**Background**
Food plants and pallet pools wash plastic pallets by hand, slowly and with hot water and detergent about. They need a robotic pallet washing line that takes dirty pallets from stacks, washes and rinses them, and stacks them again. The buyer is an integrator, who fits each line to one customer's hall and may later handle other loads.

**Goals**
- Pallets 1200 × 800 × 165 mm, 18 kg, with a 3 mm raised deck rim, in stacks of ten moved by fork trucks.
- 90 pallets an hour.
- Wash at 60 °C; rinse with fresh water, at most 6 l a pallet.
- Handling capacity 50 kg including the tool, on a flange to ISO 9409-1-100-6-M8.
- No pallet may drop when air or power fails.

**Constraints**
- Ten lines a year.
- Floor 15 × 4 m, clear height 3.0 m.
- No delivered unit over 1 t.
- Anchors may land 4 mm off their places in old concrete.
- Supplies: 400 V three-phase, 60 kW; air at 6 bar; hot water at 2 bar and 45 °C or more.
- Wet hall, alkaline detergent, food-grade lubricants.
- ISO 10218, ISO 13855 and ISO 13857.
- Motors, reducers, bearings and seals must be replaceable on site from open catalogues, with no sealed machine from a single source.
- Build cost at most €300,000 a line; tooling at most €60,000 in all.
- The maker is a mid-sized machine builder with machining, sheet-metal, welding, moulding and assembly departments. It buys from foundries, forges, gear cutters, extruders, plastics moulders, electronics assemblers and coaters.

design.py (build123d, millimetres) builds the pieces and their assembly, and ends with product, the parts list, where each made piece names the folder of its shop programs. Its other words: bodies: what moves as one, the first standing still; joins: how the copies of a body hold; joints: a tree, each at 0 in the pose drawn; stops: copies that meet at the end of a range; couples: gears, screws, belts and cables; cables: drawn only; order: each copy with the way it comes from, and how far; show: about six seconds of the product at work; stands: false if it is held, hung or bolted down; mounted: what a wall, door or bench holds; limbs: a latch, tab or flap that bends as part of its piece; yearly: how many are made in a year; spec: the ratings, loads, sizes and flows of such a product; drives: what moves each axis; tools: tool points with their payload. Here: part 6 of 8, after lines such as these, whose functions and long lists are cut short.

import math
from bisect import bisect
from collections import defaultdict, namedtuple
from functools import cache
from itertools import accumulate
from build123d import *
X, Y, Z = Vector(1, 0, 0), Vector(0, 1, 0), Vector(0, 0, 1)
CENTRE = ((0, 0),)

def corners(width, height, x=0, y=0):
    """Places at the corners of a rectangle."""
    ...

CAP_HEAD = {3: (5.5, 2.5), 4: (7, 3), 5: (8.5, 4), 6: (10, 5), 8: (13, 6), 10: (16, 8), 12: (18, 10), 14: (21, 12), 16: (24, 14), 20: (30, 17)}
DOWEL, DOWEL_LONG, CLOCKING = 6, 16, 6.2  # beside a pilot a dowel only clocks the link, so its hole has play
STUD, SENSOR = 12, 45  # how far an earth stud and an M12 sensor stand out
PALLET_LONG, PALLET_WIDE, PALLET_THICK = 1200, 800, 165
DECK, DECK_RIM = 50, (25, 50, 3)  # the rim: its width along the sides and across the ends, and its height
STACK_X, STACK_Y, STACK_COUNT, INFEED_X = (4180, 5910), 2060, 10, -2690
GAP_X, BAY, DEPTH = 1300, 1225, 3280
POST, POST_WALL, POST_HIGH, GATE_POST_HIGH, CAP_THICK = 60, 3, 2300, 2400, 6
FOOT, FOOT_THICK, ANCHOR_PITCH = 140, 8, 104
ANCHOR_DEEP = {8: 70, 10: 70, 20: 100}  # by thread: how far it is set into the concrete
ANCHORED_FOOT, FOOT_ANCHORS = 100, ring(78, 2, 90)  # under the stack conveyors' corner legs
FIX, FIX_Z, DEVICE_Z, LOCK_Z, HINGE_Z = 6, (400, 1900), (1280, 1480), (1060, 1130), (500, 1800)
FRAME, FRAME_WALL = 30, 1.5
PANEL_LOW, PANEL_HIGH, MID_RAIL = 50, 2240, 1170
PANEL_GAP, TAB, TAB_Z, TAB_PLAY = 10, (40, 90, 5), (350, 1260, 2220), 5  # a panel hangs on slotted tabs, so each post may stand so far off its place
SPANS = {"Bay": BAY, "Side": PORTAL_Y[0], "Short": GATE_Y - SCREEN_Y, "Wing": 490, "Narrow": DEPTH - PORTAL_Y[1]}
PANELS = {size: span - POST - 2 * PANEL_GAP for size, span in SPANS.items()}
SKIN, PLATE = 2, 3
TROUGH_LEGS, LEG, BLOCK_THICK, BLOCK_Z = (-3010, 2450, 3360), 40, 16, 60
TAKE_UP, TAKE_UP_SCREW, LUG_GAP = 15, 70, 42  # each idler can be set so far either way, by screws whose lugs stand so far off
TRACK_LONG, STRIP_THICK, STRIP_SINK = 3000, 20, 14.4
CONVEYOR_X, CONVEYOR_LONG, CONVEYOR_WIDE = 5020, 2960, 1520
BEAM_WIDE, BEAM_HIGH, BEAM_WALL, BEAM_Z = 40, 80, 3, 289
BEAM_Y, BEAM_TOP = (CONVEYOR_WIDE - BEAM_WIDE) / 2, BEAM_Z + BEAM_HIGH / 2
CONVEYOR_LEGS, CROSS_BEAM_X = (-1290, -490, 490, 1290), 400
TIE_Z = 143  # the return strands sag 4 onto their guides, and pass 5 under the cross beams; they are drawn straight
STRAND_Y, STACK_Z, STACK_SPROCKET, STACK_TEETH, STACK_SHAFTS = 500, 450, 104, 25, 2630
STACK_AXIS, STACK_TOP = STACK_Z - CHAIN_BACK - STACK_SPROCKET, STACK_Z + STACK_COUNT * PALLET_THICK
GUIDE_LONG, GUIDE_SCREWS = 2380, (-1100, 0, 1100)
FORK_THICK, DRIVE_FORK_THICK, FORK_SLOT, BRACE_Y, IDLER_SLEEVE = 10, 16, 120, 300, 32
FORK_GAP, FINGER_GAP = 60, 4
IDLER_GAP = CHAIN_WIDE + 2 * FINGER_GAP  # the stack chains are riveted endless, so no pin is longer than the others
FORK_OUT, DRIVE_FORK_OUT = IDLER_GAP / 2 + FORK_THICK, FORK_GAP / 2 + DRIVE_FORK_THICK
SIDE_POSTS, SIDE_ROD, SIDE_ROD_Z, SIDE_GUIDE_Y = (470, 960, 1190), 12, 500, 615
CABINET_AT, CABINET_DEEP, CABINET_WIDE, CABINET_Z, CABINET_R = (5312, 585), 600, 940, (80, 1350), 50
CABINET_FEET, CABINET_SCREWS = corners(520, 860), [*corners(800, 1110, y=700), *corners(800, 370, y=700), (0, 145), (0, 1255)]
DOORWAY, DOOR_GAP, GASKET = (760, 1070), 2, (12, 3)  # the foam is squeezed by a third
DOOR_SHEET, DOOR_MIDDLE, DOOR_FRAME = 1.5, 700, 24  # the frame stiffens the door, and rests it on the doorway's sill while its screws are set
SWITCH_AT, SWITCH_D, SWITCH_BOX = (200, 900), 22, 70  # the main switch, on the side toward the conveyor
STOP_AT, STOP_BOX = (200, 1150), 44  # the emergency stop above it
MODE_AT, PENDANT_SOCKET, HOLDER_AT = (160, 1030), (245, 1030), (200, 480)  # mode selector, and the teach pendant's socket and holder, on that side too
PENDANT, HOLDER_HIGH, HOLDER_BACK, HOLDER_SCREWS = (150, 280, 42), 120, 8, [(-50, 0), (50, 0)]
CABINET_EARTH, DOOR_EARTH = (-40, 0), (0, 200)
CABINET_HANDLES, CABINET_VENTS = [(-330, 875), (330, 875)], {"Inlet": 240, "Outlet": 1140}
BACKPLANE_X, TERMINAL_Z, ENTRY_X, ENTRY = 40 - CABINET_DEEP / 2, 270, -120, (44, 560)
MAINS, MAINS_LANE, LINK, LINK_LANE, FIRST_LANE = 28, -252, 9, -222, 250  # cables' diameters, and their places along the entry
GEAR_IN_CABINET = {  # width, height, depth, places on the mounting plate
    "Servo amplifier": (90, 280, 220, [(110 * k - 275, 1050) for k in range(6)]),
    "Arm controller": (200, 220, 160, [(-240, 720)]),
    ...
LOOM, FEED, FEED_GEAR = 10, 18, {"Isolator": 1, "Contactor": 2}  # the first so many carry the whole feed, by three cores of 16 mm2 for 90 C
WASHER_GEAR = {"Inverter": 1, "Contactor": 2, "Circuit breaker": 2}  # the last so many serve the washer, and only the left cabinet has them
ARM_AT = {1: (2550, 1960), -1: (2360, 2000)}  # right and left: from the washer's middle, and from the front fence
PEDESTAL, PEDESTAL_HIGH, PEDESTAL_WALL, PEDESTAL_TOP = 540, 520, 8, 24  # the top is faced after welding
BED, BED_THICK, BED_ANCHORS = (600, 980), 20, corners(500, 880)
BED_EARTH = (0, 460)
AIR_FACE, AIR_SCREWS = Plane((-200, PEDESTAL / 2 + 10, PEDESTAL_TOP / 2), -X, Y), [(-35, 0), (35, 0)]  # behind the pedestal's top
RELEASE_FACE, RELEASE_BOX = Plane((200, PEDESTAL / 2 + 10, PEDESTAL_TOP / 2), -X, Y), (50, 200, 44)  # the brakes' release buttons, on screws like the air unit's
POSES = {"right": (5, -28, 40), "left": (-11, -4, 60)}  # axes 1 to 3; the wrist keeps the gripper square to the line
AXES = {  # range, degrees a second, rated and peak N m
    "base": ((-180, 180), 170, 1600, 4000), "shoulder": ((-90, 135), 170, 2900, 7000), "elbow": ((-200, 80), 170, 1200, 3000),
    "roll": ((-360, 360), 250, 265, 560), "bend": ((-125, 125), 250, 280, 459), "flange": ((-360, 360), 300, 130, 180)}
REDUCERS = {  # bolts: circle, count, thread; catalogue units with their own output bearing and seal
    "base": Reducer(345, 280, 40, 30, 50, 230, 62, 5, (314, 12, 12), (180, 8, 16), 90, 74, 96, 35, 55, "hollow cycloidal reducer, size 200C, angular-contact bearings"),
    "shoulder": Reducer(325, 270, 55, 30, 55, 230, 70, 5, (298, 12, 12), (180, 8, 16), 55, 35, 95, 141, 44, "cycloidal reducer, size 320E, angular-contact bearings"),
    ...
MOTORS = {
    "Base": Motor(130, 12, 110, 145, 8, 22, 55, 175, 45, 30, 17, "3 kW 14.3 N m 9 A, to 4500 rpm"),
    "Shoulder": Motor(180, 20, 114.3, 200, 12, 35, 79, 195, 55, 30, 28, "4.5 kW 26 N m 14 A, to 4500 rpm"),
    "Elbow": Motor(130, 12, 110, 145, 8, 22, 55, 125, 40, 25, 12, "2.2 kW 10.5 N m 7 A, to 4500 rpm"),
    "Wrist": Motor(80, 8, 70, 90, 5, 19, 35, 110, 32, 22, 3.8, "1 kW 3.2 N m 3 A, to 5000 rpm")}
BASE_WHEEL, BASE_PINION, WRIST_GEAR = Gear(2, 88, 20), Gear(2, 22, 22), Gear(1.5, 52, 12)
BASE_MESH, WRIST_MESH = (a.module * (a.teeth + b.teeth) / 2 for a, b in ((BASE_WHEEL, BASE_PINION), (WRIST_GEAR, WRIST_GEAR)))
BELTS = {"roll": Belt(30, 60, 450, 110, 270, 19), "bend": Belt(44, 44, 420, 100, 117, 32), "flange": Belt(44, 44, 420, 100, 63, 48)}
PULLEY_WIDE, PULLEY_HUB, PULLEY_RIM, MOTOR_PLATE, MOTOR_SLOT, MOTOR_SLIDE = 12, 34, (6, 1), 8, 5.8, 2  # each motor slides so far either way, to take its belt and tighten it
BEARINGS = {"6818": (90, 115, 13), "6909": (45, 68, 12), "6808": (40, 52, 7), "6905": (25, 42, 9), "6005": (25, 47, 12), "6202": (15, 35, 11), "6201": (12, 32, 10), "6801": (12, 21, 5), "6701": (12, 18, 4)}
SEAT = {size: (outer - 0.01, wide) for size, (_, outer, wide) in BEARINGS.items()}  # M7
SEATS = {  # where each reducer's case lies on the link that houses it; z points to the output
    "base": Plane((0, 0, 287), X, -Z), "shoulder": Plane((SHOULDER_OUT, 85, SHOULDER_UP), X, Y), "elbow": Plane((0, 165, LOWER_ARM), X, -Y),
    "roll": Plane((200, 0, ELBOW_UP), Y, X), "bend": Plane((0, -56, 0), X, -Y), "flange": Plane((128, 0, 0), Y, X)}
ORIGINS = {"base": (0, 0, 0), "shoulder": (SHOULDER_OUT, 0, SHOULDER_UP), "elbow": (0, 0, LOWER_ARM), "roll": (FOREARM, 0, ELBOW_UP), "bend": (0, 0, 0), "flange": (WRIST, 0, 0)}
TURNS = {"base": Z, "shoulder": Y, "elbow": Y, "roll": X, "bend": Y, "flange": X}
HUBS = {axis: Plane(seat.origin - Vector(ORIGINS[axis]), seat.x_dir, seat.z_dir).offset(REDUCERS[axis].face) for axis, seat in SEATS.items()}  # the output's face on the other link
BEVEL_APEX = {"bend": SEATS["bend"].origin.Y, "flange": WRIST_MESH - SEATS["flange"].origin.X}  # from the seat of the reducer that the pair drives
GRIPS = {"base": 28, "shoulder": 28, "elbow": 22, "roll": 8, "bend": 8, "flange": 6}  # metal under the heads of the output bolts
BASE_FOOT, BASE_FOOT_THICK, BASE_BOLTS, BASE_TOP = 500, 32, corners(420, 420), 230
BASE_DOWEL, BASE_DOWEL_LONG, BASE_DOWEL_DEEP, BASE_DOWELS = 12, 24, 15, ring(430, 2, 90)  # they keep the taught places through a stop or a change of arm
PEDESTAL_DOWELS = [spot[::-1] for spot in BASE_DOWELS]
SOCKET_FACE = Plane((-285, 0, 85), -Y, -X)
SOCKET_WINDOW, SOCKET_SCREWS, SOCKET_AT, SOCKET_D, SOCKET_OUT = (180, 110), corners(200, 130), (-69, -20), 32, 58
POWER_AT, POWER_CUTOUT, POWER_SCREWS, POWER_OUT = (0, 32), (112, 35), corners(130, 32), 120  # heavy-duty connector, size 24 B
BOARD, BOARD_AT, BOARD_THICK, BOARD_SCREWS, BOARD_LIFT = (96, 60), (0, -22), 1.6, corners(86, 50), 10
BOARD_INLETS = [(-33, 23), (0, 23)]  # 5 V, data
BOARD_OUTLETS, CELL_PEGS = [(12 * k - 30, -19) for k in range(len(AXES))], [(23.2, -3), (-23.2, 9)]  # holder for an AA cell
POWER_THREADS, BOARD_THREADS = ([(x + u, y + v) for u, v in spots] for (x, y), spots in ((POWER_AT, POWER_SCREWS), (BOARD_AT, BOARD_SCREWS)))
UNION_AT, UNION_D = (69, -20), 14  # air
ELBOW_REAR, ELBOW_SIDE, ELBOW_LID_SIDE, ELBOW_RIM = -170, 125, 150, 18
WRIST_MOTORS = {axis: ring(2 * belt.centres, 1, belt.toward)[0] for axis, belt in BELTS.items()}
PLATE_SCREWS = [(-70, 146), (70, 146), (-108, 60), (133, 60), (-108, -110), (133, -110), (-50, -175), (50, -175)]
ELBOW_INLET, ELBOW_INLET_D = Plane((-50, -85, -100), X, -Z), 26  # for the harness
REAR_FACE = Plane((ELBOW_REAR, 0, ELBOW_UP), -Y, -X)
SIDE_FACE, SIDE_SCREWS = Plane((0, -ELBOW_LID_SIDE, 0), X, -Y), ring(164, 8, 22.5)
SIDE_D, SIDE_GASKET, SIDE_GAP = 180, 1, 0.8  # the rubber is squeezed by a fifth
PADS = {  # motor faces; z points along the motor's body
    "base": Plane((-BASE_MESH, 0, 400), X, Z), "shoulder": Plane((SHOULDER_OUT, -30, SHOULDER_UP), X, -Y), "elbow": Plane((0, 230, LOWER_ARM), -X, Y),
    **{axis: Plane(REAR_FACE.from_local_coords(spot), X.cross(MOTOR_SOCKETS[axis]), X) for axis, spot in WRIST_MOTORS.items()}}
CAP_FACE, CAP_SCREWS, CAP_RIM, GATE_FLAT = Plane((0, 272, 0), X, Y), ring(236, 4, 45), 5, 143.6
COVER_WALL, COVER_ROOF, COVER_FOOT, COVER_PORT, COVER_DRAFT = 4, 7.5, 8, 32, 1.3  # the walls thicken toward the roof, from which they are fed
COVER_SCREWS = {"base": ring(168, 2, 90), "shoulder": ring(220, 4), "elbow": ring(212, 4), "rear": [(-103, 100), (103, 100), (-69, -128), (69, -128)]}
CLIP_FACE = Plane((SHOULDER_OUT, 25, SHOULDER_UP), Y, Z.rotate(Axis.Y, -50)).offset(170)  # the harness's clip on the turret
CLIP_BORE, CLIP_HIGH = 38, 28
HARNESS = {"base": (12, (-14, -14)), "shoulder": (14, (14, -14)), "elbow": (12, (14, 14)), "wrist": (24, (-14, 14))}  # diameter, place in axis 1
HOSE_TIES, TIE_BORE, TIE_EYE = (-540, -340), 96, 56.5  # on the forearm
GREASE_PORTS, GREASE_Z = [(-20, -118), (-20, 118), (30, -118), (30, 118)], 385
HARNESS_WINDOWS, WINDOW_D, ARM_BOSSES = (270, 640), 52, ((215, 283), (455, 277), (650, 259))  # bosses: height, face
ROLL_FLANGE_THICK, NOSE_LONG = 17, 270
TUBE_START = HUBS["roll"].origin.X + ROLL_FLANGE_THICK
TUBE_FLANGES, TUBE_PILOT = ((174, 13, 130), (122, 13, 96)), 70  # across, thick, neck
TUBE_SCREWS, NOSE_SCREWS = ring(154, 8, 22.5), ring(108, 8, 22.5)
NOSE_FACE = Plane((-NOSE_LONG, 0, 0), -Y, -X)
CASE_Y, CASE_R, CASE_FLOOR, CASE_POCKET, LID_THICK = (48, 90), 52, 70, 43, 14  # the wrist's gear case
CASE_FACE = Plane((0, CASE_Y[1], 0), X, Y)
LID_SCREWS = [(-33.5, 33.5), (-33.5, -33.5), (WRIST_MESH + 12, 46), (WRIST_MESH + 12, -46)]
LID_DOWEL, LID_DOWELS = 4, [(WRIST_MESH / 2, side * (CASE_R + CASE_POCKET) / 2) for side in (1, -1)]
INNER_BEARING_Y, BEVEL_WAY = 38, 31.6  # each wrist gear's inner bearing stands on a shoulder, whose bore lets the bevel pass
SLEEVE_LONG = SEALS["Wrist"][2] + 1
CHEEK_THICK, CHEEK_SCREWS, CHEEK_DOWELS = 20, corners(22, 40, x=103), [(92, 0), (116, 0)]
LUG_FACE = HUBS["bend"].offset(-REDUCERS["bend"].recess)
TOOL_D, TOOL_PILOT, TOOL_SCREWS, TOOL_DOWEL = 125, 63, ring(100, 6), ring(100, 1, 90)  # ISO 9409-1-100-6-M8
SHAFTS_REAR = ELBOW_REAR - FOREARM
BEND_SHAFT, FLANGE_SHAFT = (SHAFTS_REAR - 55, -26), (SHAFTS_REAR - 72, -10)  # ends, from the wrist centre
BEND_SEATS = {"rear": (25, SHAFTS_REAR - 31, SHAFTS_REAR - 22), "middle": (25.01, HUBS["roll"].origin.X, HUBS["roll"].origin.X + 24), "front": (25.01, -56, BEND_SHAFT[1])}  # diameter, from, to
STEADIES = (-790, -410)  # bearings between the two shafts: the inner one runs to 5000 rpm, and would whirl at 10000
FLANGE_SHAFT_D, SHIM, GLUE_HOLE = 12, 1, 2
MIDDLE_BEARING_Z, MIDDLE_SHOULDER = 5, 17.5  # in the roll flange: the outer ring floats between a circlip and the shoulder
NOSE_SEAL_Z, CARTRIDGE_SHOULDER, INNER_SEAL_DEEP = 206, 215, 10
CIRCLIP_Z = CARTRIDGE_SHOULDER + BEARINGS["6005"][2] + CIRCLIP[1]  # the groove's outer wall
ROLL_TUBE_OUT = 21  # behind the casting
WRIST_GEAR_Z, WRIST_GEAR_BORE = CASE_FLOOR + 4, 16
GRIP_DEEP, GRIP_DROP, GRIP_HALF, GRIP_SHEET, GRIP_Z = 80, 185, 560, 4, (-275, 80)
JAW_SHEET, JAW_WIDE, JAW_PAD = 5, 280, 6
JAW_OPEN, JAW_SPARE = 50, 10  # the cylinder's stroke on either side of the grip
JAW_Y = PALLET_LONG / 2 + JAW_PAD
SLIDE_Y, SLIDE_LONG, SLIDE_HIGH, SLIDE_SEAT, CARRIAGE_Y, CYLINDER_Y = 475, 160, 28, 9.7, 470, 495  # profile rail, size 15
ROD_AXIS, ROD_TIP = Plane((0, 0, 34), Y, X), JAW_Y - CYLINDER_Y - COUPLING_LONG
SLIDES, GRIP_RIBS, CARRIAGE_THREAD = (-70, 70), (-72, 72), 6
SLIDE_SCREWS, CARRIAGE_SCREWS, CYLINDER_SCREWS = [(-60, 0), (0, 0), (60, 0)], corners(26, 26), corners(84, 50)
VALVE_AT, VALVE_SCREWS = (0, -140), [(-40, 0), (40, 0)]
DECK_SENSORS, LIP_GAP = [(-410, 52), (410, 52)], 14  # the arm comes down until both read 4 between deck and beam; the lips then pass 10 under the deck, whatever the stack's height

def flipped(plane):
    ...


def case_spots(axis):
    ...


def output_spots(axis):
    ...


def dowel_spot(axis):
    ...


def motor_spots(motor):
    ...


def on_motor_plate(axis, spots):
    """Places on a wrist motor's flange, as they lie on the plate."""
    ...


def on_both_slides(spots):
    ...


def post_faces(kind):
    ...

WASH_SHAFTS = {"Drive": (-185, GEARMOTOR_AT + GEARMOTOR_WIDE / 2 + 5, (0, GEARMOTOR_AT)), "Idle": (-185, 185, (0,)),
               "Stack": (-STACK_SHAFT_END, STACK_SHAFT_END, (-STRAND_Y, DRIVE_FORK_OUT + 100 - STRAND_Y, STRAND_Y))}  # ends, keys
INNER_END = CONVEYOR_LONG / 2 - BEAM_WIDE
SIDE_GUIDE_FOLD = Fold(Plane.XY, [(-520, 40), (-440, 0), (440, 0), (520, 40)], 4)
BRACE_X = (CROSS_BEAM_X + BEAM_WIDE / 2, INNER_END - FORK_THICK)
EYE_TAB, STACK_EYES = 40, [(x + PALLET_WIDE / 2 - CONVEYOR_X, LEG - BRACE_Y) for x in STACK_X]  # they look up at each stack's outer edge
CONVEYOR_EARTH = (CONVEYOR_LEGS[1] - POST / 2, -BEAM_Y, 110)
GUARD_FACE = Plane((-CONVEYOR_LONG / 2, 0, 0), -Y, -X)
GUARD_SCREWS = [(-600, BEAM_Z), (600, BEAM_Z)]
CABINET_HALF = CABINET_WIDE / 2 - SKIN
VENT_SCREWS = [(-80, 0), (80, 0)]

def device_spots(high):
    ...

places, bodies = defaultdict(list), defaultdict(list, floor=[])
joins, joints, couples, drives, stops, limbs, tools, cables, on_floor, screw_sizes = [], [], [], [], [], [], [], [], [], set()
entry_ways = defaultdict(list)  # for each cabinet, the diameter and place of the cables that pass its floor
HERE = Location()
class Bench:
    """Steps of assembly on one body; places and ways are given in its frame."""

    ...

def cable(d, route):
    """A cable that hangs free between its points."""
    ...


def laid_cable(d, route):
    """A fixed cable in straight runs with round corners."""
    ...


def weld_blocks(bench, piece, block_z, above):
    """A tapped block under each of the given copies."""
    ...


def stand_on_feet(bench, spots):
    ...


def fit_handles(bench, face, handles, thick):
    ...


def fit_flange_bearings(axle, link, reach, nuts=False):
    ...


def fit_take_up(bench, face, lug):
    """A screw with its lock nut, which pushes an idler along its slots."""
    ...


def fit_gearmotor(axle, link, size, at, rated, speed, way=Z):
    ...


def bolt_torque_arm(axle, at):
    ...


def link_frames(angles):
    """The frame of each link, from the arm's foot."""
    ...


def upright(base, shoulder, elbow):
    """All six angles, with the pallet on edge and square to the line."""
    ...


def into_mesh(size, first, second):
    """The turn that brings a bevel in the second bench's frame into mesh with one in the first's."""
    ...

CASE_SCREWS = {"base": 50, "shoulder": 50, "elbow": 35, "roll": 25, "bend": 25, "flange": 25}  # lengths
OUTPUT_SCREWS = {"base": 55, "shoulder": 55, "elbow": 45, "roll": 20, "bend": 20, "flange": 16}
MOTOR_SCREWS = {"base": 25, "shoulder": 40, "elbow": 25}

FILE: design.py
class Arm:
    """Builds one arm from the turret out."""

    def __init__(self, line, name, side):
        self.name, self.pose = name, upright(*POSES[name])
        arm_x, arm_y = ARM_AT[side]
        self.foot = line.aside(Pos(side * arm_x, arm_y, PEDESTAL_HIGH) * Rot(0, 0, -90))
        self.links = {axis: self.foot.on(frame, self.called(axis)) for axis, frame in zip(AXES, link_frames(self.pose))}
        before = dict(zip(AXES, [self.foot, *self.links.values()]))
        self.houses = {**before, "base": self.links["base"]}
        self.carries = {**self.links, "base": self.foot}
        for (axis, ((low, high), *_)), angle in zip(AXES.items(), self.pose):
            before[axis].on(Pos(*ORIGINS[axis])).joint(self.called(axis), axis=TURNS[axis], range=[low - angle, high - angle])
        self.main_axes()
        self.roll_drive()
        self.forearm()
        self.wrist()
        self.close_elbow()
        self.sockets()
        self.harness()

    def called(self, part):
        return f"{self.name} {part}"

    def couple(self, follows, drive, ratio, between, **how):
        couples.append({"follows": self.called(follows), "drive": self.called(drive), **({"ratio": ratio} if ratio else {}), "between": between, **how})

    def reducer(self, axis, shaft, turn=0):
        """Lays out a reducer to take its gear; gives the group, the bench of its input and that copy."""
        seat, link = self.houses[axis].aside(SEATS[axis]), self.called(shaft)
        seat.joint(link)
        hub = self.carries[axis].on(HUBS[axis])
        output = hub.copy(f"{axis.title()} reducer output", Pos(0, 0, -REDUCERS[axis].face))
        driven = seat.on(link=link).copy(f"{axis.title()} reducer input", Rot(0, 0, turn))
        seat.step([seat.copy(f"{axis.title()} reducer case"), output, driven])
        Bench(hub.frame, hub.link, seat.steps).put("Dowel 6", Pos(*dowel_spot(axis)[0], -DOWEL_LONG / 2 - 1), travel=20, press=[output])
        self.couple(shaft, axis, REDUCERS[axis].ratio, [driven, output], unit=True)
        return seat, seat.on(link=link), driven

    def bolt_case(self, axis, group):
        seat = self.houses[axis].on(SEATS[axis])
        seat.fit(group, self.called(f"{axis} reducer"))
        seat.bolts(Pos(0, 0, REDUCERS[axis].flange), case_spots(axis), REDUCERS[axis].case_bolts[2], CASE_SCREWS[axis])

    def bolt_output(self, axis, piece, place=HERE):
        link = self.carries[axis].put(piece, place, way=HUBS[axis].z_dir)
        self.output_bolts(axis)
        return link

    def output_bolts(self, axis):
        link, face, thread = self.carries[axis], HUBS[axis].offset(GRIPS[axis]), REDUCERS[axis].output_bolts[2]
        if axis == "elbow":
            face = link.washers(face, output_spots(axis), thread)
        link.bolts(face, output_spots(axis), thread, OUTPUT_SCREWS[axis])

    def motor(self, axis, size, key):
        """Lays out a motor with its key at that angle; gives the group, the bench of its shaft and the rotor."""
        group = self.pad(axis).aside()
        shaft = group.on(Rot(0, 0, key), self.called(f"{axis} rotor"))
        stator, rotor = group.copy(f"{size} motor stator"), shaft.copy(f"{size} motor rotor")
        group.step([stator, rotor, group.copy(f"{size} motor brake"), group.copy(f"{size} motor encoder")])
        _, speed, rated, peak = AXES[axis]
        coupled = {"bend": {"with": self.called("roll")}, "flange": {"with": self.called("bend")}}.get(axis, {})
        drives.append({"joint": self.called(axis), "by": [stator, rotor], "rated": rated, "peak": peak, "speed": speed, "brake": True, **coupled})
        return group, shaft, rotor

    def pad(self, axis):
        house = self.links["elbow"] if axis in WRIST_MOTORS else self.houses[axis]
        return house.on(PADS[axis])

    def bolt_motor(self, axis, size, group):
        pad, motor = self.pad(axis), MOTORS[size]
        pad.fit(group, self.called(f"{axis} motor"))
        pad.bolts(Pos(0, 0, motor.ear), motor_spots(motor), motor.thread, MOTOR_SCREWS[axis])
        pad.put(f"{size} motor cover")
        pad.screws(pad.washers(Plane.XY.offset(COVER_FOOT), COVER_SCREWS[axis], 5), COVER_SCREWS[axis], 5, 16)

    def bearing(self, bench, size, inner, outer, way=Z, travel=120):
        """inner, outer: the body of each ring and the copy that it is pressed to, if any."""
        rings = [bench.on(link=self.called(link)).copy(f"Bearing {size} {ring_}") for ring_, (link, _) in (("inner", inner), ("outer", outer))]
        bench.step(rings, way, travel)
        joins.extend([ring_, seat, "press"] for ring_, (_, seat) in zip(rings, (inner, outer)) if seat)
        return rings

    def main_axes(self):
        turret = self.links["base"].put("Turret")
        self.links["base"].on(CLIP_FACE).put("Harness clip", travel=20)
        self.links["base"].put("Harness bush", path=[Z * 30, X * -200], press=[turret])
        group, sleeve, driven = self.reducer("base", "base wheel")
        wheel = sleeve.put("Base wheel", Pos(0, 0, -79), way=-Z, press=[driven])
        self.bearing(group.on(Pos(0, 0, -REDUCERS["base"].reach)), "6818", ("base wheel", driven), ("base", None), -Z)
        self.bolt_case("base", group)
        self.foot.on(HUBS["base"]).put("Centre pipe", Pos(0, 0, -REDUCERS["base"].face), travel=200)
        self.bolt_output("base", "Base")
        self.links["base"].put("Set screw M6x8", *[Pos(*spot, GREASE_Z) for spot in GREASE_PORTS], travel=20)
        motor, shaft, _ = self.motor("base", "Base", 180 / BASE_PINION.teeth)
        motor.joint(shaft.link)
        pinion = shaft.hub("Base pinion", Pos(0, 0, -MOTORS["Base"].shaft_long), way=-Z)
        self.couple("base rotor", "base wheel", BASE_WHEEL.teeth / BASE_PINION.teeth, [pinion, wheel])
        self.bolt_motor("base", "Base", motor)
        for axis, piece, key in (("shoulder", "Lower arm", 0), ("elbow", "Elbow housing", 180)):
            self.bolt_case(axis, self.reducer(axis, f"{axis} rotor")[0])
            self.bolt_motor(axis, axis.title(), self.motor(axis, axis.title(), key)[0])
            self.bolt_output(axis, piece)
        cap = self.links["shoulder"].on(CAP_FACE)
        cap.put("Shoulder cap")
        cap.screws(cap.washers(Plane.XY.offset(CAP_RIM), CAP_SCREWS, 5), CAP_SCREWS, 5, 12)

    def roll_drive(self):
        """The reducer of axis 4 comes from the front with its tube, and the plate with the three wrist motors from behind; its bearing centres it on the tube."""
        group, sleeve, driven = self.reducer("roll", "roll wheel")
        sleeve.put("Roll tube", Pos(0, 0, ELBOW_REAR - ROLL_TUBE_OUT - SEATS["roll"].origin.X), way=-Z, press=[driven])
        self.bolt_case("roll", group)
        self.rear, self.pulleys = self.links["elbow"].on(REAR_FACE), {}
        plate = self.rear.aside()
        self.bearing(plate.on(Pos(0, 0, MOTOR_PLATE - SEAT["6808"][1])), "6808", ("roll wheel", None), ("elbow", plate.put("Motor plate")))
        for axis in WRIST_MOTORS:
            motor, shaft, _ = self.motor(axis, "Wrist", 0)
            motor.joint(shaft.link)
            plate.fit(motor, self.called(f"{axis} motor"), -Z)
            spots = on_motor_plate(axis, motor_spots(MOTORS["Wrist"]))
            plate.screws(plate.washers(Plane.XY.offset(MOTOR_PLATE), spots, 5), spots, 5, 16)
            self.pulleys[axis] = Bench(shaft.frame, shaft.link, plate.steps).hub(f"{axis.title()} pulley", flipped(Plane.XY), way=-Z, travel=60)
        self.rear.fit(plate, self.called("motor plate"))
        self.rear.screws(Pos(0, 0, MOTOR_PLATE), PLATE_SCREWS, 6, 20)
        self.wheels = {"roll": self.rear.on(link=sleeve.link).hub("Roll wheel", travel=80)}

    def forearm(self):
        """Both steel shafts are located at the wrist, close behind their bevels; the hollow one carries the other, and floats in the forearm's rear bearings."""
        flange = self.links["roll"].aside(HUBS["roll"])
        roll_flange, seat = flange.put("Roll flange"), flange.on(Pos(0, 0, MIDDLE_BEARING_Z))
        middle = self.bearing(seat, "6005", ("bend shaft", None), ("roll", None), -Z)
        joins.append([seat.put("Circlip", way=-Z, travel=60), roll_flange, "snap"])
        self.links["roll"].fit(flange, self.called("roll flange"), X)
        self.output_bolts("roll")
        along = self.links["roll"].on(Plane((0, 0, 0), Y, X))
        self.tube = along.put("Forearm", Pos(0, 0, TUBE_START))
        along.bolts(Pos(0, 0, TUBE_START + TUBE_FLANGES[0][1]), TUBE_SCREWS, 8, 25)

        shafts = along.aside(link=self.called("bend shaft"))
        along.joint(shafts.link)
        clocked, toward_wrist = Rot(0, 0, 180 - self.pose[3]), Location(Plane((0, 0, 0), -X, -Z))
        bend_shaft = shafts.put("Bend shaft", clocked)
        inner = along.aside(link=self.called("flange shaft"))
        self.rear.joint(inner.link)
        flange_shaft = inner.put("Flange shaft")
        for z, way in zip(STEADIES, (-Z, Z)):  # they slide into the drawn bore, and are then bonded to it through its cross holes
            _, steady = self.bearing(inner.on(Pos(0, 0, z - BEARINGS["6701"][2] / 2)), "6701", ("flange shaft", flange_shaft), ("bend shaft", None), way, 450)
            joins.append([steady, bend_shaft, "glue"])
        shafts.fit(inner, self.called("inner shaft"), travel=1300)
        for end in map(shafts.on, (Plane.XY.offset(BEND_SHAFT[1]), flipped(Plane.XY.offset(BEND_SHAFT[0])))):
            end.put("Inner seal", Pos(0, 0, -INNER_SEAL_DEEP), travel=60, press=[bend_shaft])
            self.bearing(end.on(Pos(0, 0, -SEAT["6801"][1])), "6801", ("flange shaft", flange_shaft), ("bend shaft", bend_shaft))
        front, housing = shafts.on(Pos(0, 0, BEND_SEATS["front"][1])), shafts.on(Pos(0, 0, -NOSE_LONG), along.link)
        cartridge = housing.put("Bearing cartridge")
        housing.put("Nose seal", Pos(0, 0, NOSE_SEAL_Z), travel=80, press=[cartridge])
        front.put("Bend shim", travel=60)
        self.bearing(front.on(Pos(0, 0, SHIM)), "6005", ("bend shaft", bend_shaft), ("roll", cartridge))
        joins.append([housing.put("Circlip", Pos(0, 0, CIRCLIP_Z), travel=60), cartridge, "snap"])
        self.apexes = {"bend": shafts.on(clocked * toward_wrist), "flange": shafts.on(toward_wrist, inner.link)}
        self.apexes["bend"].shim("Bend")
        self.bend_bevel = self.apexes["bend"].hub("Bend bevel", way=-Z, travel=80)
        self.apexes["flange"].shim("Flange")
        self.flange_bevel = self.apexes["flange"].put("Flange bevel", way=-Z, travel=60, press=[flange_shaft])  # with retaining compound; its flat carries the torque
        joins.append([middle[0], bend_shaft, "press"])
        along.fit(shafts, self.called("wrist shafts"), travel=1300)
        self.bearing(along.on(Pos(0, 0, BEND_SEATS["rear"][1])), "6905", ("bend shaft", bend_shaft), ("roll wheel", None), -Z)
        self.wheels["bend"] = self.rear.on(Rot(0, 0, 180), shafts.link).hub("Bend wheel", travel=80)
        self.wheels["flange"] = self.links["roll"].on(Plane((SHAFTS_REAR, 0, 0), -Y, -X), inner.link).hub("Flange wheel", travel=80)
        self.nose = self.links["roll"].put("Wrist nose", way=X, press=[cartridge])
        self.links["roll"].bolts_round(NOSE_FACE.offset(TUBE_FLANGES[1][1]), NOSE_SCREWS, 6, 25)

    def wrist(self):
        wrist = self.links["bend"]
        spigot_root = Plane((0, CASE_Y[0], 0), X, Y)
        self.links["roll"].on(spigot_root).put("Seal sleeve", travel=40, press=[self.nose])
        case = wrist.put("Wrist body", way=Y)
        for face, d, spots in ((CASE_FACE, LID_DOWEL, LID_DOWELS), (LUG_FACE, DOWEL, CHEEK_DOWELS)):
            wrist.on(face).put(f"Dowel {d}", *[Pos(*spot, -DOWEL_LONG / 2 - 1) for spot in spots], travel=20, press=[case])
        wrist.on(spigot_root).put("Wrist seal", Pos(0, 0, 0.5), travel=60, press=[case])
        self.bearing(wrist.on(spigot_root.offset(SLEEVE_LONG)), "6909", ("roll", self.nose), ("bend", case))
        lid = wrist.aside(CASE_FACE)
        cover, gears, bevels = lid.put("Wrist lid"), [], []
        meshed = into_mesh("Flange", self.apexes["flange"], wrist.on(CASE_FACE))
        for x, shaft, turn, seat in ((0, "wrist idler", meshed, ("roll", self.nose)), (WRIST_MESH, "wrist layshaft", 180 / WRIST_GEAR.teeth - meshed, ("bend", case))):
            axle = wrist.on(Plane((x, 0, 0), X, Y)).on(Rot(0, 0, turn))
            axle.joint(self.called(shaft))
            group = axle.aside(link=self.called(shaft))
            spindle = group.put("Wrist spindle")
            gears.append(group.put("Wrist gear", Pos(0, 0, WRIST_GEAR_Z), travel=40, press=[spindle]))
            self.bearing(group.on(Pos(0, 0, INNER_BEARING_Y)), "6202", (shaft, spindle), seat, -Z)
            group.shim("Flange")
            bevels.append(group.hub("Flange bevel", way=-Z, travel=40))
            axle.fit(group, self.called(shaft), travel=150)
            lid.put("Lid shim", Pos(x, 0, SEAT["6201"][1]), way=-Z, travel=40)
            self.bearing(lid.on(Pos(x, 0)), "6201", (shaft, spindle), ("bend", cover), -Z)
        wrist.fit(lid, self.called("wrist lid"), Y)
        wrist.screws(CASE_FACE.offset(LID_THICK), LID_SCREWS, 4, 25)
        self.couple("wrist idler", "wrist layshaft", -1, gears)
        self.couple("flange shaft", "wrist idler", -1, [self.flange_bevel, bevels[0]])
        for axis, mate_bench, follows, mate, piece in (("bend", self.apexes["bend"], "bend shaft", self.bend_bevel, "Wrist cheek"), ("flange", axle, "wrist layshaft", bevels[1], "Tool flange")):
            turn = into_mesh(axis.title(), mate_bench, self.houses[axis].on(SEATS[axis]))
            group, shaft, _ = self.reducer(axis, f"{axis} input", turn)
            apex = Pos(0, 0, BEVEL_APEX[axis]) * Rot(0, 0, turn)
            shaft.shim(axis.title(), apex)
            bevel = shaft.hub(f"{axis.title()} bevel", apex, way=-Z, travel=60)
            self.couple(follows, f"{axis} input", 1 if axis == "bend" else -1, [mate, bevel])
            self.bolt_case(axis, group)
            self.tool_flange = self.bolt_output(axis, piece, HUBS[axis])
        wrist.bolts(HUBS["bend"].offset(GRIPS["bend"]), CHEEK_SCREWS, 8, 25)
        for bench, piece in ((self.links["roll"], "Wrist nose"), (wrist, "Wrist body"), (wrist.on(CASE_FACE), "Wrist lid")):
            bench.plugs(piece)

    def close_elbow(self):
        """The belts, and what shuts the elbow. It is dry, like the forearm; shaft seals keep the food-grade gear oil in the wrist."""
        for (axis, belt), shaft in zip(BELTS.items(), ("roll wheel", "bend shaft", "flange shaft")):
            band = self.rear.put("Roll belt" if axis == "roll" else "Wrist belt", Pos(0, 0, belt.level + PULLEY_WIDE / 2) * Rot(0, 0, belt.toward), in_place="wound")
            self.couple(f"{axis} rotor", shaft, None, [self.pulleys[axis], self.wheels[axis]], belt=band)
        self.rear.put("Wrist motor cover", Pos(0, 0, MOTOR_PLATE))
        self.rear.screws(self.rear.washers(Plane.XY.offset(MOTOR_PLATE + COVER_FOOT), COVER_SCREWS["rear"], 5), COVER_SCREWS["rear"], 5, 16)
        side = self.links["elbow"].on(SIDE_FACE)
        side.put("Elbow gasket")
        side.put("Elbow lid", Pos(0, 0, SIDE_GAP))
        side.screws(Pos(0, 0, SIDE_GAP + PLATE), SIDE_SCREWS, 5, 16)

    def sockets(self):
        plate = self.foot.aside(SOCKET_FACE)
        plate.put("Socket plate")
        plate.put("Power socket", Pos(*POWER_AT, PLATE), travel=40)
        plate.screws(Pos(0, 0, PLATE + 5), POWER_THREADS, 4, 10)
        plate.put("Socket", Pos(*SOCKET_AT, PLATE), travel=40)
        plate.put("Air union", Pos(*UNION_AT, PLATE), travel=40)
        behind = lambda spot: plate.on(Plane((*spot, 0), X, -Z))
        behind(UNION_AT).put("Union nut", travel=40)
        behind(SOCKET_AT).put("Socket nut", Rot(0, 0, 30), travel=40)
        board = behind(BOARD_AT)
        board.put("Board pillar", *[Pos(*spot) for spot in BOARD_SCREWS], travel=20)
        board.put("Encoder board", Pos(0, 0, BOARD_LIFT), travel=40)
        board.screws(Pos(0, 0, BOARD_LIFT + BOARD_THICK), BOARD_SCREWS, 3, 6)
        self.foot.on(SOCKET_FACE).fit(plate, self.called("socket plate"), travel=100)
        self.foot.screws(SOCKET_FACE.offset(PLATE), SOCKET_SCREWS, 5, 12)

    def harness(self):
        """One hybrid cable for each of the three large motors, and one sleeve for the wrist motors and the gripper, with a loop over each of axes 2 and 3"""
        turret, lower, elbow, forearm = (self.links[axis] for axis in ("base", "shoulder", "elbow", "roll"))
        for x in HOSE_TIES:
            joins.append([forearm.put("Hose tie", Pos(x, 0), in_place="tied"), self.tube, "tie"])
        socket = lambda axis, size, out: self.pad(axis).route(*[(0, 2 - MOTORS[size].flange / 2 - k, MOTORS[size].stator + 20) for k in (out, 0)])
        power, signal, air, board = (self.foot.on(SOCKET_FACE).on(Plane((*spot, 0), X, -Z)) for spot in (POWER_AT, SOCKET_AT, UNION_AT, BOARD_AT))
        rising = lambda u, v: (power.route(*[(-u - 2 * v, 0, depth) for depth in (15, 90)]) + self.foot.route((-70, v, 120 - u), (u, v, 180), (u, v, 230))
                               + turret.route((u, v, 340), (u, v, 405)))
        low, high = HARNESS_WINDOWS
        clipped = lambda u: turret.route((-5, 95 + u, 475), (-50, 110 + u, 580), (-58, 100 + u, 690), (-45, 50 + u, 718)) + turret.on(CLIP_FACE).route((u, 25, CLIP_HIGH), (u, -25, CLIP_HIGH))
        climbing = lambda u: clipped(u) + turret.route((20, u - 15, 875), (-60, u - 15, 955)) + lower.route((-190, u + 5, 370), (-180, u + 25, 275), (u - 70, u + 50, 262), (u, 115, low), (u, 165, low), (u, 212, low + 70))
        (boss, face), inlet = ARM_BOSSES[-1], elbow.on(ELBOW_INLET)
        ways = [
            rising(*HARNESS["base"][1]) + turret.route((-20, -80, 490), (-70, -150, 560)) + socket("base", "Base", 45),
            rising(*HARNESS["shoulder"][1]) + turret.route((25, -90, 460), (110, -215, 450)) + socket("shoulder", "Shoulder", 50),
            rising(*HARNESS["elbow"][1]) + climbing(12) + lower.route((12, 212, boss - 60), (0, face - 18, boss), (0, face + 15, boss), (0, 360, boss + 35)) + socket("elbow", "Elbow", 60)]
        sleeve = rising(*HARNESS["wrist"][1]) + climbing(-6) + lower.route((-6, 212, high - 75), (-6, 172, high), (-6, 130, high), (-10, 50, high - 40), (-50, -30, high - 130), (-150, -50, high - 40))
        sleeve += inlet.route(*[(0, 0, out) for out in (70, 5, -40)])
        branches = {"roll": [(-46, -78, 10)], "bend": [(-62, -78, 20), (-62, -5, 56), (-48, 42, 85)], "flange": [(-46, -100, 40), (-42, -116, 150)]}
        for (d, _), way in zip(HARNESS.values(), [*ways, sleeve]):
            cable(d, way)
        for axis, points in branches.items():
            branch = elbow.route(*points) + socket(axis, "Wrist", 14)
            cable(8, sleeve[-1:] + branch)
            ways.append(sleeve + branch)
        for d, v, inlet in zip((4, 7), (-6, 5), BOARD_INLETS):
            cable(d, signal.route((4, v, 19), (4, v, 45)) + board.route((*inlet, 50), (*inlet, 18)))
        for outlet, axis, way in zip(BOARD_OUTLETS, AXES, ways):  # each encoder's three screened pairs (5 V, cell, data) run from the board inside the sheath of its motor's cable
            motor = MOTORS.get(axis.title(), MOTORS["Wrist"])
            level = motor.stator + motor.brake + 10
            over_brake = self.pad(axis).route((0, 2 - motor.flange / 2, motor.stator + 36), (0, -0.35 * motor.flange - 6, level - 3), (0, -28, level))
            cable(4, board.route((*outlet, 18), (*outlet, 50)) + way[1:-1] + over_brake)
        # The air hose, and the lead of the valve, the jaw switches and the deck sensors. Both are coiled where they pass axes 4 and 6, to give a turn each way; the coils are drawn straight
        for d, start, v in ((8, air.route((0, 0, 13), (-15, 0, 95)), -2.5), (5, signal.route((-6, 0, 19), (10, -15, 95)), 4)):
            cable(d, start + sleeve[2:-2] + elbow.route((70, v - 50, -150), (200, v, -50))
                  + forearm.route((-640, v, -95), *[(tie + k, v, -TIE_EYE) for tie in HOSE_TIES for k in (-5, 5)], (-275, v, -82), (-180, v - 20, -125))
                  + self.links["bend"].route((50, v, -190)) + self.links["flange"].route((-80, 4 * v, VALVE_AT[1] - 15), (-21, 4 * v, VALVE_AT[1])))

    def gripper(self, line, opened):
        mount = Bench(self.links["flange"].frame * Location(Plane((0, 0, 0), Y, X)), self.links["flange"].link, line.steps)
        bench = mount.aside()
        beam = bench.put("Gripper beam")
        bench.put("Gripper rib", *[Pos(x, 0, GRIP_SHEET) for x in GRIP_RIBS], weld=[beam])
        valve, pads = bench.on(Plane((*VALVE_AT, 0), X, -Z)), {}
        valve.put("Air valve")
        valve.screws(Pos(0, 0, 21), VALVE_SCREWS, 4, 25)
        for x, y in DECK_SENSORS:
            bench.put("Deck sensor", Plane((x, y, 0), X, -Z), way=-Z, travel=60)
            points = ((65, VALVE_AT[1], -16), (90, -110, -16), (90, 20, -16), (130, y, -16), (abs(x) - 190, y, -16), (abs(x) - 110, y, -22), (abs(x) - 30, y, -SENSOR - 25), (abs(x), y, -SENSOR - 15), (abs(x), y, -SENSOR))
            cable(4, bench.route(*[(math.copysign(u, x), v, z) for u, v, z in points]))
        for number, turn in ((1, 0), (2, 180)):
            half, link = bench.on(Pos(0, -GRIP_DROP) * Rot(0, 0, turn)), self.called(f"jaw {number}")
            moving = half.on(Pos(opened, 0), link)
            unit = [half.copy("Cylinder", Pos(CYLINDER_Y, 0, GRIP_SHEET)), moving.copy("Piston", Pos(CYLINDER_Y, 0, GRIP_SHEET))]
            half.step(unit)
            half.screws(Plane((CYLINDER_Y, 0, 0), X, -Z), CYLINDER_SCREWS, 6, 12)
            moving.on(Pos(CYLINDER_Y, 0, GRIP_SHEET)).on(ROD_AXIS.offset(ROD_TIP)).put("Rod coupling", travel=40)
            rail, carriage = half.on(Plane((SLIDE_Y, 0, 0), X, -Z)), moving.on(Plane((CARRIAGE_Y, 0, 0), X, -Z))
            rail.put("Slide rail", *[Pos(0, y) for y in SLIDES])
            rail.screws(Pos(0, 0, SLIDE_SEAT), on_both_slides(SLIDE_SCREWS), 4, 14)
            carriage.put("Carriage", *[Pos(0, y) for y in SLIDES], way=X, travel=200)
            jaw = moving.put("Jaw", way=X)
            carriage.screws(Pos(0, 0, SLIDE_HIGH + JAW_SHEET), on_both_slides(CARRIAGE_SCREWS), 4, 10)
            moving.screws(Plane.YZ.offset(JAW_Y + JAW_SHEET), [(0, GRIP_SHEET + 34)], 10, 20)
            pads[link] = moving.put("Jaw pad", Plane((JAW_Y, 0, GRIP_DEEP + DECK / 2), Y, -X), way=-X, travel=60, glue=[jaw])
            way, flank = (-1) ** (number - 1), 34 - GRIP_DROP
            for k, (d, port) in enumerate(((6, CYLINDER_Y - 48), (4, CYLINDER_Y), (6, CYLINDER_Y + 44))):  # the hose that opens, the end switches' lead, the hose that shuts
                y, out = VALVE_AT[1] + 10 * (k - 1), flank + 35 + 10 * k
                points = ((65, y, -10), (170, y + 20, -10), (270, out - 20, 38), (port - 35, out, 38), (port, flank + 14, 38), (port, flank, 38))
                cable(d, bench.route(*[(way * x, y, z) for x, y, z in points]))
            rail.joint(link, "slide", X, range=[-opened - JAW_SPARE, 0] if opened else [0, JAW_OPEN])
            stops.extend({"joint": link, "at": at, "between": unit[::-1]} for at in joints[-1]["range"][not opened:])
            drives.append({"joint": link, "by": unit, "rated": 1050, "peak": 1180, "speed": 100})
        mount.put("Dowel 8", Pos(*TOOL_DOWEL[0], GRIP_SHEET - DOWEL_LONG), travel=30, press=[self.tool_flange])
        mount.fit(bench, self.called("gripper"), travel=60)
        mount.bolts(Pos(0, 0, GRIP_SHEET), TOOL_SCREWS, 8, 20)
        tools.append({"on": beam, "at": mount.point(0, -GRIP_DROP, GRIP_DEEP + PALLET_THICK / 2), "payload_kg": 50})
        if not opened:
            apart = {copy: mount.way(X * way * JAW_OPEN) for number, way in ((1, 1), (2, -1)) for copy in bodies[self.called(f"jaw {number}")]}
            pallet = mount.put("Pallet", Plane((0, -GRIP_DROP, GRIP_DEEP + PALLET_THICK), Y, -Z), aside=apart)
            stops.extend({"joint": link, "at": 0, "between": [pad, pallet]} for link, pad in pads.items())


def build_arm(line, name, side):
    arm_x, arm_y = ARM_AT[side]
    pedestal = line.aside(Pos(side * arm_x, arm_y))
    bed = pedestal.put("Pedestal bed")
    first = pedestal.put("Pedestal wall", weld=[bed])  # MAG fillets
    second = pedestal.put("Pedestal wall", Rot(0, 0, 180), weld=[bed, first], travel=600)
    top = pedestal.put("Pedestal top", Pos(0, 0, PEDESTAL_HIGH - PEDESTAL_TOP), weld=[first, second])
    pedestal.put("Earth stud", Pos(*BED_EARTH, BED_THICK), travel=20, weld=[bed])
    pedestal.put("Dowel 12", *[Pos(*spot, PEDESTAL_HIGH - BASE_DOWEL_LONG / 2) for spot in PEDESTAL_DOWELS], travel=30, press=[top])
    air, release = map(pedestal.on(Pos(0, 0, PEDESTAL_HIGH - PEDESTAL_TOP)).on, (AIR_FACE, RELEASE_FACE))
    for edge, piece in ((air, "Air unit"), (release, "Brake release")):
        edge.put(piece, travel=60)
        edge.screws(Pos(0, 0, PLATE), AIR_SCREWS, 6, 12)
    line.fit(pedestal, f"{name} pedestal")
    on_floor.extend([bed] + line.put("Anchor M20", *[Pos(side * arm_x + x, arm_y + y, BED_THICK) for x, y in BED_ANCHORS]))
    arm = Arm(line, name, side)
    line.fit(arm.foot, f"{name} arm", travel=2000)
    line.bolts_round(Pos(side * arm_x, arm_y, PEDESTAL_HIGH + BASE_FOOT_THICK), BASE_BOLTS, 20, 55)
    laid_cable(10, pedestal.route((-370, DEPTH - arm_y, 6), (-370, 560, 6), (-330, 305, 200), (-330, 305, 480)) + air.route((25, -27.5, 25)))  # the hall's air, 6 bar
    cable(8, air.route((-25, -27.5, 25), (-70, -20, 50), (-120, 40, 90)) + arm.foot.on(SOCKET_FACE).route((*UNION_AT, 55), (*UNION_AT, PLATE + 14)))
    arm.gripper(line, JAW_OPEN * (side < 0))


# ---------------------------------------------------------------- Stack conveyor and cabinet
IDLER_LUGS = [Plane(((STACK_SHAFTS - CAP_HEAD[20][0]) / 2 - LUG_GAP, side * FORK_OUT, STACK_AXIS), X, Y * side) for side in (-1, 1)]  # their screws push the axle's head and nut

def build_conveyor(line, name, side):
    bench = line.aside(Pos(side * CONVEYOR_X, STACK_Y) * Rot(0, 0, 90 - 90 * side))
    across = lambda x, z: Pos(x, 0, z) * Rot(0, 0, 90)
    first = bench.put("Side beam", Pos(0, -BEAM_Y, BEAM_Z))
    cross = [bench.put("Guard beam", across(-INNER_END - BEAM_WIDE / 2, BEAM_Z), weld=[first])]
    cross += bench.put("Cross beam", *[across(x, BEAM_Z) for x in (-CROSS_BEAM_X, CROSS_BEAM_X, INNER_END + BEAM_WIDE / 2)], weld=[first])
    beams = {-1: first, 1: bench.put("Side beam", Pos(0, BEAM_Y, BEAM_Z), way=X, travel=CONVEYOR_LONG, weld=cross)}
    bench.rivet_nuts(GUARD_FACE, GUARD_SCREWS, cross[0])
    under, legs, braces = BEAM_Z - BEAM_HIGH / 2, {}, {}
    for x, s in ((x, s) for x in CONVEYOR_LEGS for s in beams):
        saddle = bench.put("Leg saddle", Pos(x, s * BEAM_Y, under), way=-Z, travel=60, weld=[beams[s]])
        legs[x, s * BEAM_Y] = bench.put("Conveyor leg", Pos(x, s * BEAM_Y, (under - FOOT_THICK + BLOCK_Z + BLOCK_THICK) / 2) * Rot(0, 90, 0), way=-Z, travel=60, weld=[saddle])
    ties = [bench.put("Leg tie", across(x, TIE_Z), way=-Z, travel=160, weld=[legs[x, s * BEAM_Y] for s in beams]) for x in CONVEYOR_LEGS[1:3]]
    weld_blocks(bench, "Foot block", BLOCK_Z, legs)
    x, y, z = CONVEYOR_EARTH
    bench.put("Earth stud", Plane((x, side * y, z), Y, -X), way=-X, travel=20, weld=[legs[CONVEYOR_LEGS[1], side * y]])
    screws = [(x, 0) for x in GUIDE_SCREWS]
    for s in beams:
        strand = bench.on(Pos(0, s * STRAND_Y))
        strand.rivet_nuts(Pos(0, 0, TIE_Z + 1.5 * LEG), screws, strand.put("Return beam", Pos(0, 0, TIE_Z + LEG), way=X, travel=CONVEYOR_LONG, weld=ties))
        beam = strand.put("Chain beam", Pos(0, 0, BEAM_Z + BEAM_HIGH), weld=cross[1:3])
        strand.rivet_nuts(Pos(0, 0, BEAM_TOP + BEAM_HIGH), screws, beam)
        forks = []
        for face, lug in zip((-1, 1), IDLER_LUGS):
            strand.put("Drive fork", Pos(-STACK_SHAFTS / 2, face * (FORK_GAP + DRIVE_FORK_THICK) / 2, STACK_AXIS), weld=[cross[0], beam])
            forks.append(strand.put("Idler fork", Pos(STACK_SHAFTS / 2, face * (IDLER_GAP + FORK_THICK) / 2, STACK_AXIS), weld=[cross[-1], beam]))
            strand.on(lug).put("Idler lug", travel=40, weld=forks[-1:])
        strand.put("Idler guard", Pos(STACK_SHAFTS / 2, 0, STACK_AXIS), way=-Z, travel=200, weld=forks)
        strand.put("Nip plate", Pos(STACK_SHAFTS / 2, 0, STACK_AXIS), path=[Y * s * 100, Z * 400], weld=forks)
        plate = bench.put("Brace end", Pos(0, s * BRACE_Y), weld=cross[-1:])
        braces[s] = bench.put("Brace", Pos(sum(BRACE_X) / 2, s * BRACE_Y, BEAM_TOP - LEG / 2), weld=[cross[2], plate])
        bench.put("Guide post", *[Pos(x, s * BEAM_Y) for x in SIDE_POSTS], weld=[beams[s]])
    for (x, y), holder in zip(STACK_EYES, (cross[1], braces[-side])):
        tab = bench.on(Pos(x, side * y, BEAM_TOP - LEG / 2))
        tab.put("Eye tab", weld=[holder])
        tab.put("Photo eye", flipped(Plane.XY), way=-Z, travel=60)
    anchored = [(x, y) for x, y in legs if x in (CONVEYOR_LEGS[0], CONVEYOR_LEGS[-1])]
    stand_on_feet(bench, [spot for spot in legs if spot not in anchored])
    on_floor.extend(bench.put("Anchored foot", *[Pos(*spot) for spot in anchored], way=-Z, travel=110))
    for strand in (bench.on(Pos(0, s * STRAND_Y)) for s in beams):
        for top, way in ((TIE_Z + 1.5 * LEG + STRIP_THICK, -X), (BEAM_TOP + BEAM_HIGH + STRIP_THICK, Z)):
            strand.put("Chain guide", Pos(0, 0, top), way=way, travel=CONVEYOR_LONG)
            strand.put("Countersunk screw", *[Pos(*spot, top - 0.2) for spot in screws], path=[Z * 40, Y * 120, Z * 500])

    link = f"{name} stack chains"
    axle = bench.on(Plane((-STACK_SHAFTS / 2, 0, STACK_AXIS), X, -Y))
    axle.joint(link)
    keyed, motor_at, wheels = axle.aside(link=link), WASH_SHAFTS["Stack"][2][1], {}
    shaft = keyed.put("Stack shaft")
    keyed.put("Key", Pos(0, 0, motor_at), way=X, travel=20, press=[shaft])
    fit_gearmotor(keyed.on(link=axle.link), link, "Stack", motor_at, 180, 105, -Z)
    for s in beams:
        keyed.put("Key", Pos(0, 0, -s * STRAND_Y), way=X, travel=20, press=[shaft])
        wheels[s] = keyed.hub("Stack sprocket", Pos(0, 0, -s * STRAND_Y), way=Z * -s, travel=120)
    axle.fit(keyed, f"{name} stack shaft", X.rotate(Axis.Z, FORK_SLOT))
    fit_flange_bearings(axle, link, STRAND_Y + DRIVE_FORK_OUT)
    bolt_torque_arm(axle, motor_at)
    for number, s in enumerate(beams, 1):
        strand = bench.on(Pos(0, s * STRAND_Y))
        pin, idling = strand.on(Plane((STACK_SHAFTS / 2, 0, STACK_AXIS), X, Y * -s)), f"{name} stack idler {number}"
        pin.joint(idling)
        idler = pin.on(link=idling).copy("Stack idler")
        pin.step([idler, pin.copy("Idler sleeve")], Y * s)
        pin.screws(Pos(0, 0, FORK_OUT), CENTRE, 20, 90)
        pin.put("Lock nut M20", Plane((0, 0, -FORK_OUT), Y, -Z), way=-Z, travel=40)
        for lug in IDLER_LUGS:
            fit_take_up(strand, lug, "Idler lug")
        chain = strand.put("Stack chain", Plane((0, 0, STACK_AXIS), X, -Y), in_place="threaded")
        couples.append({"follows": idling, "drive": link, "between": [idler, wheels[s]], "belt": chain})
        guide = bench.aside(Pos(0, s * SIDE_GUIDE_Y, SIDE_ROD_Z) * Rot(90 - 90 * s, 0, 0))
        blade = guide.put("Side guide", Pos((SIDE_POSTS[0] + SIDE_POSTS[-1]) / 2, 0))
        guide.put("Guide rod", *[Plane((x, SIDE_GUIDE_FOLD.thick, 0), X, Y) for x in SIDE_POSTS], way=Y, weld=[blade])
        bench.fit(guide, f"{name} side guide {number}", Y * -s, 300)
        bench.screws(Pos(0, s * BEAM_Y, SIDE_ROD_Z + SIDE_ROD / 2 + 20), [(x, 0) for x in SIDE_POSTS], 8, 20)
    bench.put("Drive guard")
    bench.screws(GUARD_FACE.offset(PLATE), GUARD_SCREWS, FIX, 16)
    line.fit(bench, f"{name} conveyor")
    for u, v in FOOT_ANCHORS:
        on_floor.extend(Bench(bench.frame, steps=line.steps).put("Anchor M8", *[Pos(x + u, y + v, FOOT_THICK) for x, y in anchored], travel=ANCHOR_DEEP[8] + 2 * FOOT_THICK))


def gear_in_cabinet(side):
    """Each kind of unit in that cabinet, with its height, depth and places."""
    return [(piece, high, deep, spots[:len(spots) - WASHER_GEAR.get(piece, 0) * (side > 0)]) for piece, (_, high, deep, spots) in GEAR_IN_CABINET.items()]


def wire_cabinet(bench, side):
    """The mains rises from the floor to the main switch and goes on to the fuses; each unit, fan and earth stud has its loom to the terminals"""
    _, high, deep, [(y, z)] = GEAR_IN_CABINET["Isolator"]
    (switch_x, switch_z), wall, entry, fuses = SWITCH_AT, side * (CABINET_HALF - 55), side * MAINS_LANE, BACKPLANE_X + deep - 15
    entry_ways[side].append((MAINS, entry))
    laid_cable(MAINS, bench.route((ENTRY_X, entry, 12), (ENTRY_X, entry, 190), (switch_x, wall, 190), (switch_x, wall, switch_z - SWITCH_BOX / 2)))
    laid_cable(FEED, bench.route((switch_x - SWITCH_BOX / 2, wall, switch_z), (fuses, wall, switch_z), (fuses, wall, z + high), (fuses, y, z + high), (fuses, y, z + high / 2)))
    fronts = [(BACKPLANE_X + deep, y, z + 20 - high / 2) for _, high, deep, spots in gear_in_cabinet(side)[:-1] for y, z in spots]
    on_sides = [(55, face * (CABINET_HALF - 45), z + 50) for z, face in zip(CABINET_VENTS.values(), (-1, 1))]
    on_sides += [(x, side * (CABINET_HALF - deep), z) for (x, z), deep in ((STOP_AT, STOP_BOX), (MODE_AT, STOP_BOX), (PENDANT_SOCKET, 20))]
    fed = [y for piece, count in FEED_GEAR.items() for y, _ in GEAR_IN_CABINET[piece][-1][:count]]
    for k, (x, y, z) in enumerate(sorted(fronts + on_sides, key=lambda p: p[1])):
        lane, terminal = 9 * k, FEED * (k - 14)
        laid_cable(FEED if y in fed else LOOM, bench.route((x, y, z), (lane, max(-345, min(y, 345)), z), (lane, terminal, TERMINAL_Z), (BACKPLANE_X + 60, terminal, TERMINAL_Z)))
    terminals = lambda y: [(-100, y, 200), (BACKPLANE_X + 85, y, TERMINAL_Z - 18), (BACKPLANE_X + 60, y, TERMINAL_Z - 18)]
    laid_cable(6, bench.route((*CABINET_EARTH, CABINET_Z[0] + SKIN + STUD), (*CABINET_EARTH, 170), *terminals(-9)))
    laid_cable(4, bench.route((CABINET_DEEP / 2 + DOOR_GAP - STUD, *DOOR_EARTH), (240, *DOOR_EARTH), (120, -side * 330, 110), *terminals(9)))


def fit_pendant(bench, side):
    """The pendant's 15 m lead reaches the arm through the gate; it is drawn short"""
    socket, cradle = (bench.on(Plane((x, side * CABINET_WIDE / 2, z), X * -side, Y * side)) for x, z in (PENDANT_SOCKET, HOLDER_AT))
    socket.put("Socket", travel=40)
    socket.put("Socket nut", flipped(Plane.XY.offset(-SKIN)), way=-Z, travel=40)
    holder = cradle.put("Pendant holder")
    cradle.screws(flipped(Plane.XY.offset(-SKIN)), HOLDER_SCREWS, 5, 10, path=[Z * 200, X * -side * 400])
    pendant, (_, high, deep) = cradle.on(Pos(0, PLATE - HOLDER_HIGH / 2, HOLDER_BACK + 1)), PENDANT
    joins.append([pendant.put("Teach pendant", path=[Y * HOLDER_HIGH, Z * 200]), holder, "rests"])
    cable(8, socket.route((0, 0, SOCKET_OUT), (0, -10, SOCKET_OUT + 25), (0, -70, SOCKET_OUT + 30)) + pendant.route(*[(-side * 45, high + up, deep / 2) for up in (60, 0)]))


def build_cabinet(line, name, side):
    bench = line.aside(Pos(side * CABINET_AT[0], CABINET_AT[1]) * Rot(0, 0, 90 - 90 * side))
    shell = bench.put("Cabinet shell")
    bench.put("Mounting plate", way=X, travel=700, weld=[shell])
    front = bench.clinched("Cabinet front", way=X, travel=700, weld=[shell])
    for kind, face in zip(CABINET_VENTS, (-1, 1)):
        bench.put(f"{kind} {'switch side' if face == side else 'side'}", Pos(0, face * (CABINET_HALF + SKIN / 2)), way=Y * face, weld=[shell, front])
    bench.put("Earth stud", Pos(*CABINET_EARTH, CABINET_Z[0] + SKIN), travel=20, weld=[front])
    weld_blocks(bench, "Foot block", CABINET_Z[0] - BLOCK_THICK, dict.fromkeys(CABINET_FEET, front))
    stand_on_feet(bench, CABINET_FEET)
    for (x, z), contacts, head in ((SWITCH_AT, "Main switch", "Switch handle"), (STOP_AT, "Stop contacts", "Stop button"), (MODE_AT, "Mode contacts", "Mode key")):
        switch = Plane((x, side * CABINET_WIDE / 2, z), X, Y * side)
        bench.put(contacts, flipped(switch.offset(-SKIN)), path=[Y * -side * 200, X * 400])
        bench.on(switch).put(head, travel=40)
    fit_pendant(bench, side)
    for (kind, z), face in zip(CABINET_VENTS.items(), (-1, 1)):
        outside = Plane((0, face * CABINET_WIDE / 2, z), X * -face, Y * face)
        bench.on(outside).put("Vent hood")
        inside = bench.on(flipped(outside.offset(-SKIN)))
        inside.put("Filter fan", travel=100)
        inside.screws(Pos(0, 0, PLATE), VENT_SCREWS, 5, 12)
    bench.put(f"{name.title()} entry grommet", Pos(ENTRY_X, 0, CABINET_Z[0]), path=[Z * 400, X * 700], press=[front])
    plate = bench.on(Plane.YZ.offset(BACKPLANE_X))
    for piece, high, _, spots in gear_in_cabinet(side):
        plate.put(piece, *[Pos(*spot) for spot in spots], travel=700)
        plate.screws(Pos(0, 0, PLATE), [(y + u, z + v) for y, z in spots for u, v in device_spots(high)], 5, 10)
    wire_cabinet(bench, side)
    face = Plane.YZ.offset(CABINET_DEEP / 2 + DOOR_GAP)
    door = bench.aside(face)
    sheet = door.put("Cabinet door")
    door.put("Door frame", way=-Z, weld=[sheet])
    door.put("Earth stud", Plane((*DOOR_EARTH, 0), X, -Z), way=-Z, weld=[sheet])
    door.put("Door spacer", *[Pos(*spot, -DOOR_GAP) for spot in CABINET_SCREWS], way=-Z)
    door.put("Door gasket", way=-Z, glue=[sheet])
    fit_handles(door, Plane.XY.offset(DOOR_SHEET), CABINET_HANDLES, DOOR_SHEET)
    bench.fit(door, f"{name} cabinet door", X)
    bench.screws(face.offset(DOOR_SHEET), CABINET_SCREWS, 5, 10)
    line.fit(bench, f"{name} cabinet", travel=POST_HIGH)


# ---------------------------------------------------------------- Fence
def tab_root(size, end):
    """Where the tabs for one end of a panel leave their post; x points to the panel."""
    return Pos(end * (SPANS[size] - POST) / 2, -(FRAME + TAB[2]) / 2) * Rot(0, 0, 90 + 90 * end)


def build_post(line, x, y, piece, turn, edges, beam_tabs):
    bench = line.aside(Pos(x, y) * Rot(0, 0, turn))
    foot = bench.put("Post foot")
    post = bench.put(piece, weld=[foot])
    for edge in edges:
        Bench(line.frame * edge, steps=bench.steps).put("Panel tab", *[Pos(0, 0, z) for z in TAB_Z], way=X, travel=40, weld=[post])
    for tab in beam_tabs:
        Bench(line.frame * tab, steps=bench.steps).put("Beam tab", way=X, travel=40, weld=[post])
    for face, spots in post_faces(piece):
        bench.rivet_nuts(face, spots, post)
    line.fit(bench, post.lower())
    on_floor.extend([foot] + line.put("Anchor M10", *[Pos(u, v, FOOT_THICK) for u, v in corners(ANCHOR_PITCH, ANCHOR_PITCH, x, y)], travel=120))
    return post


def build_panel(line, size, place, link=None):
    """A welded frame with its infill; gives the group, its stiles and its lowest rail."""
    bench, half = line.aside(place * Pos(0, 0, PANEL_LOW), link), (PANELS[size] - FRAME) / 2
    first = bench.put("Stile", Pos(-half, 0))
    rails = bench.put(f"{size} rail", *[Pos(0, 0, z) for z in (FRAME / 2, MID_RAIL - FRAME / 2, PANEL_HIGH - FRAME / 2)], way=X, weld=[first])
    stiles = [first, bench.put("Stile", Pos(half, 0), way=X, weld=rails)]
    bench.put(f"{size} infill", Plane((0, FRAME / 2, 0), -X, Y), way=Y, weld=stiles + rails)  # stitch welds
    return bench, stiles, rails[0]
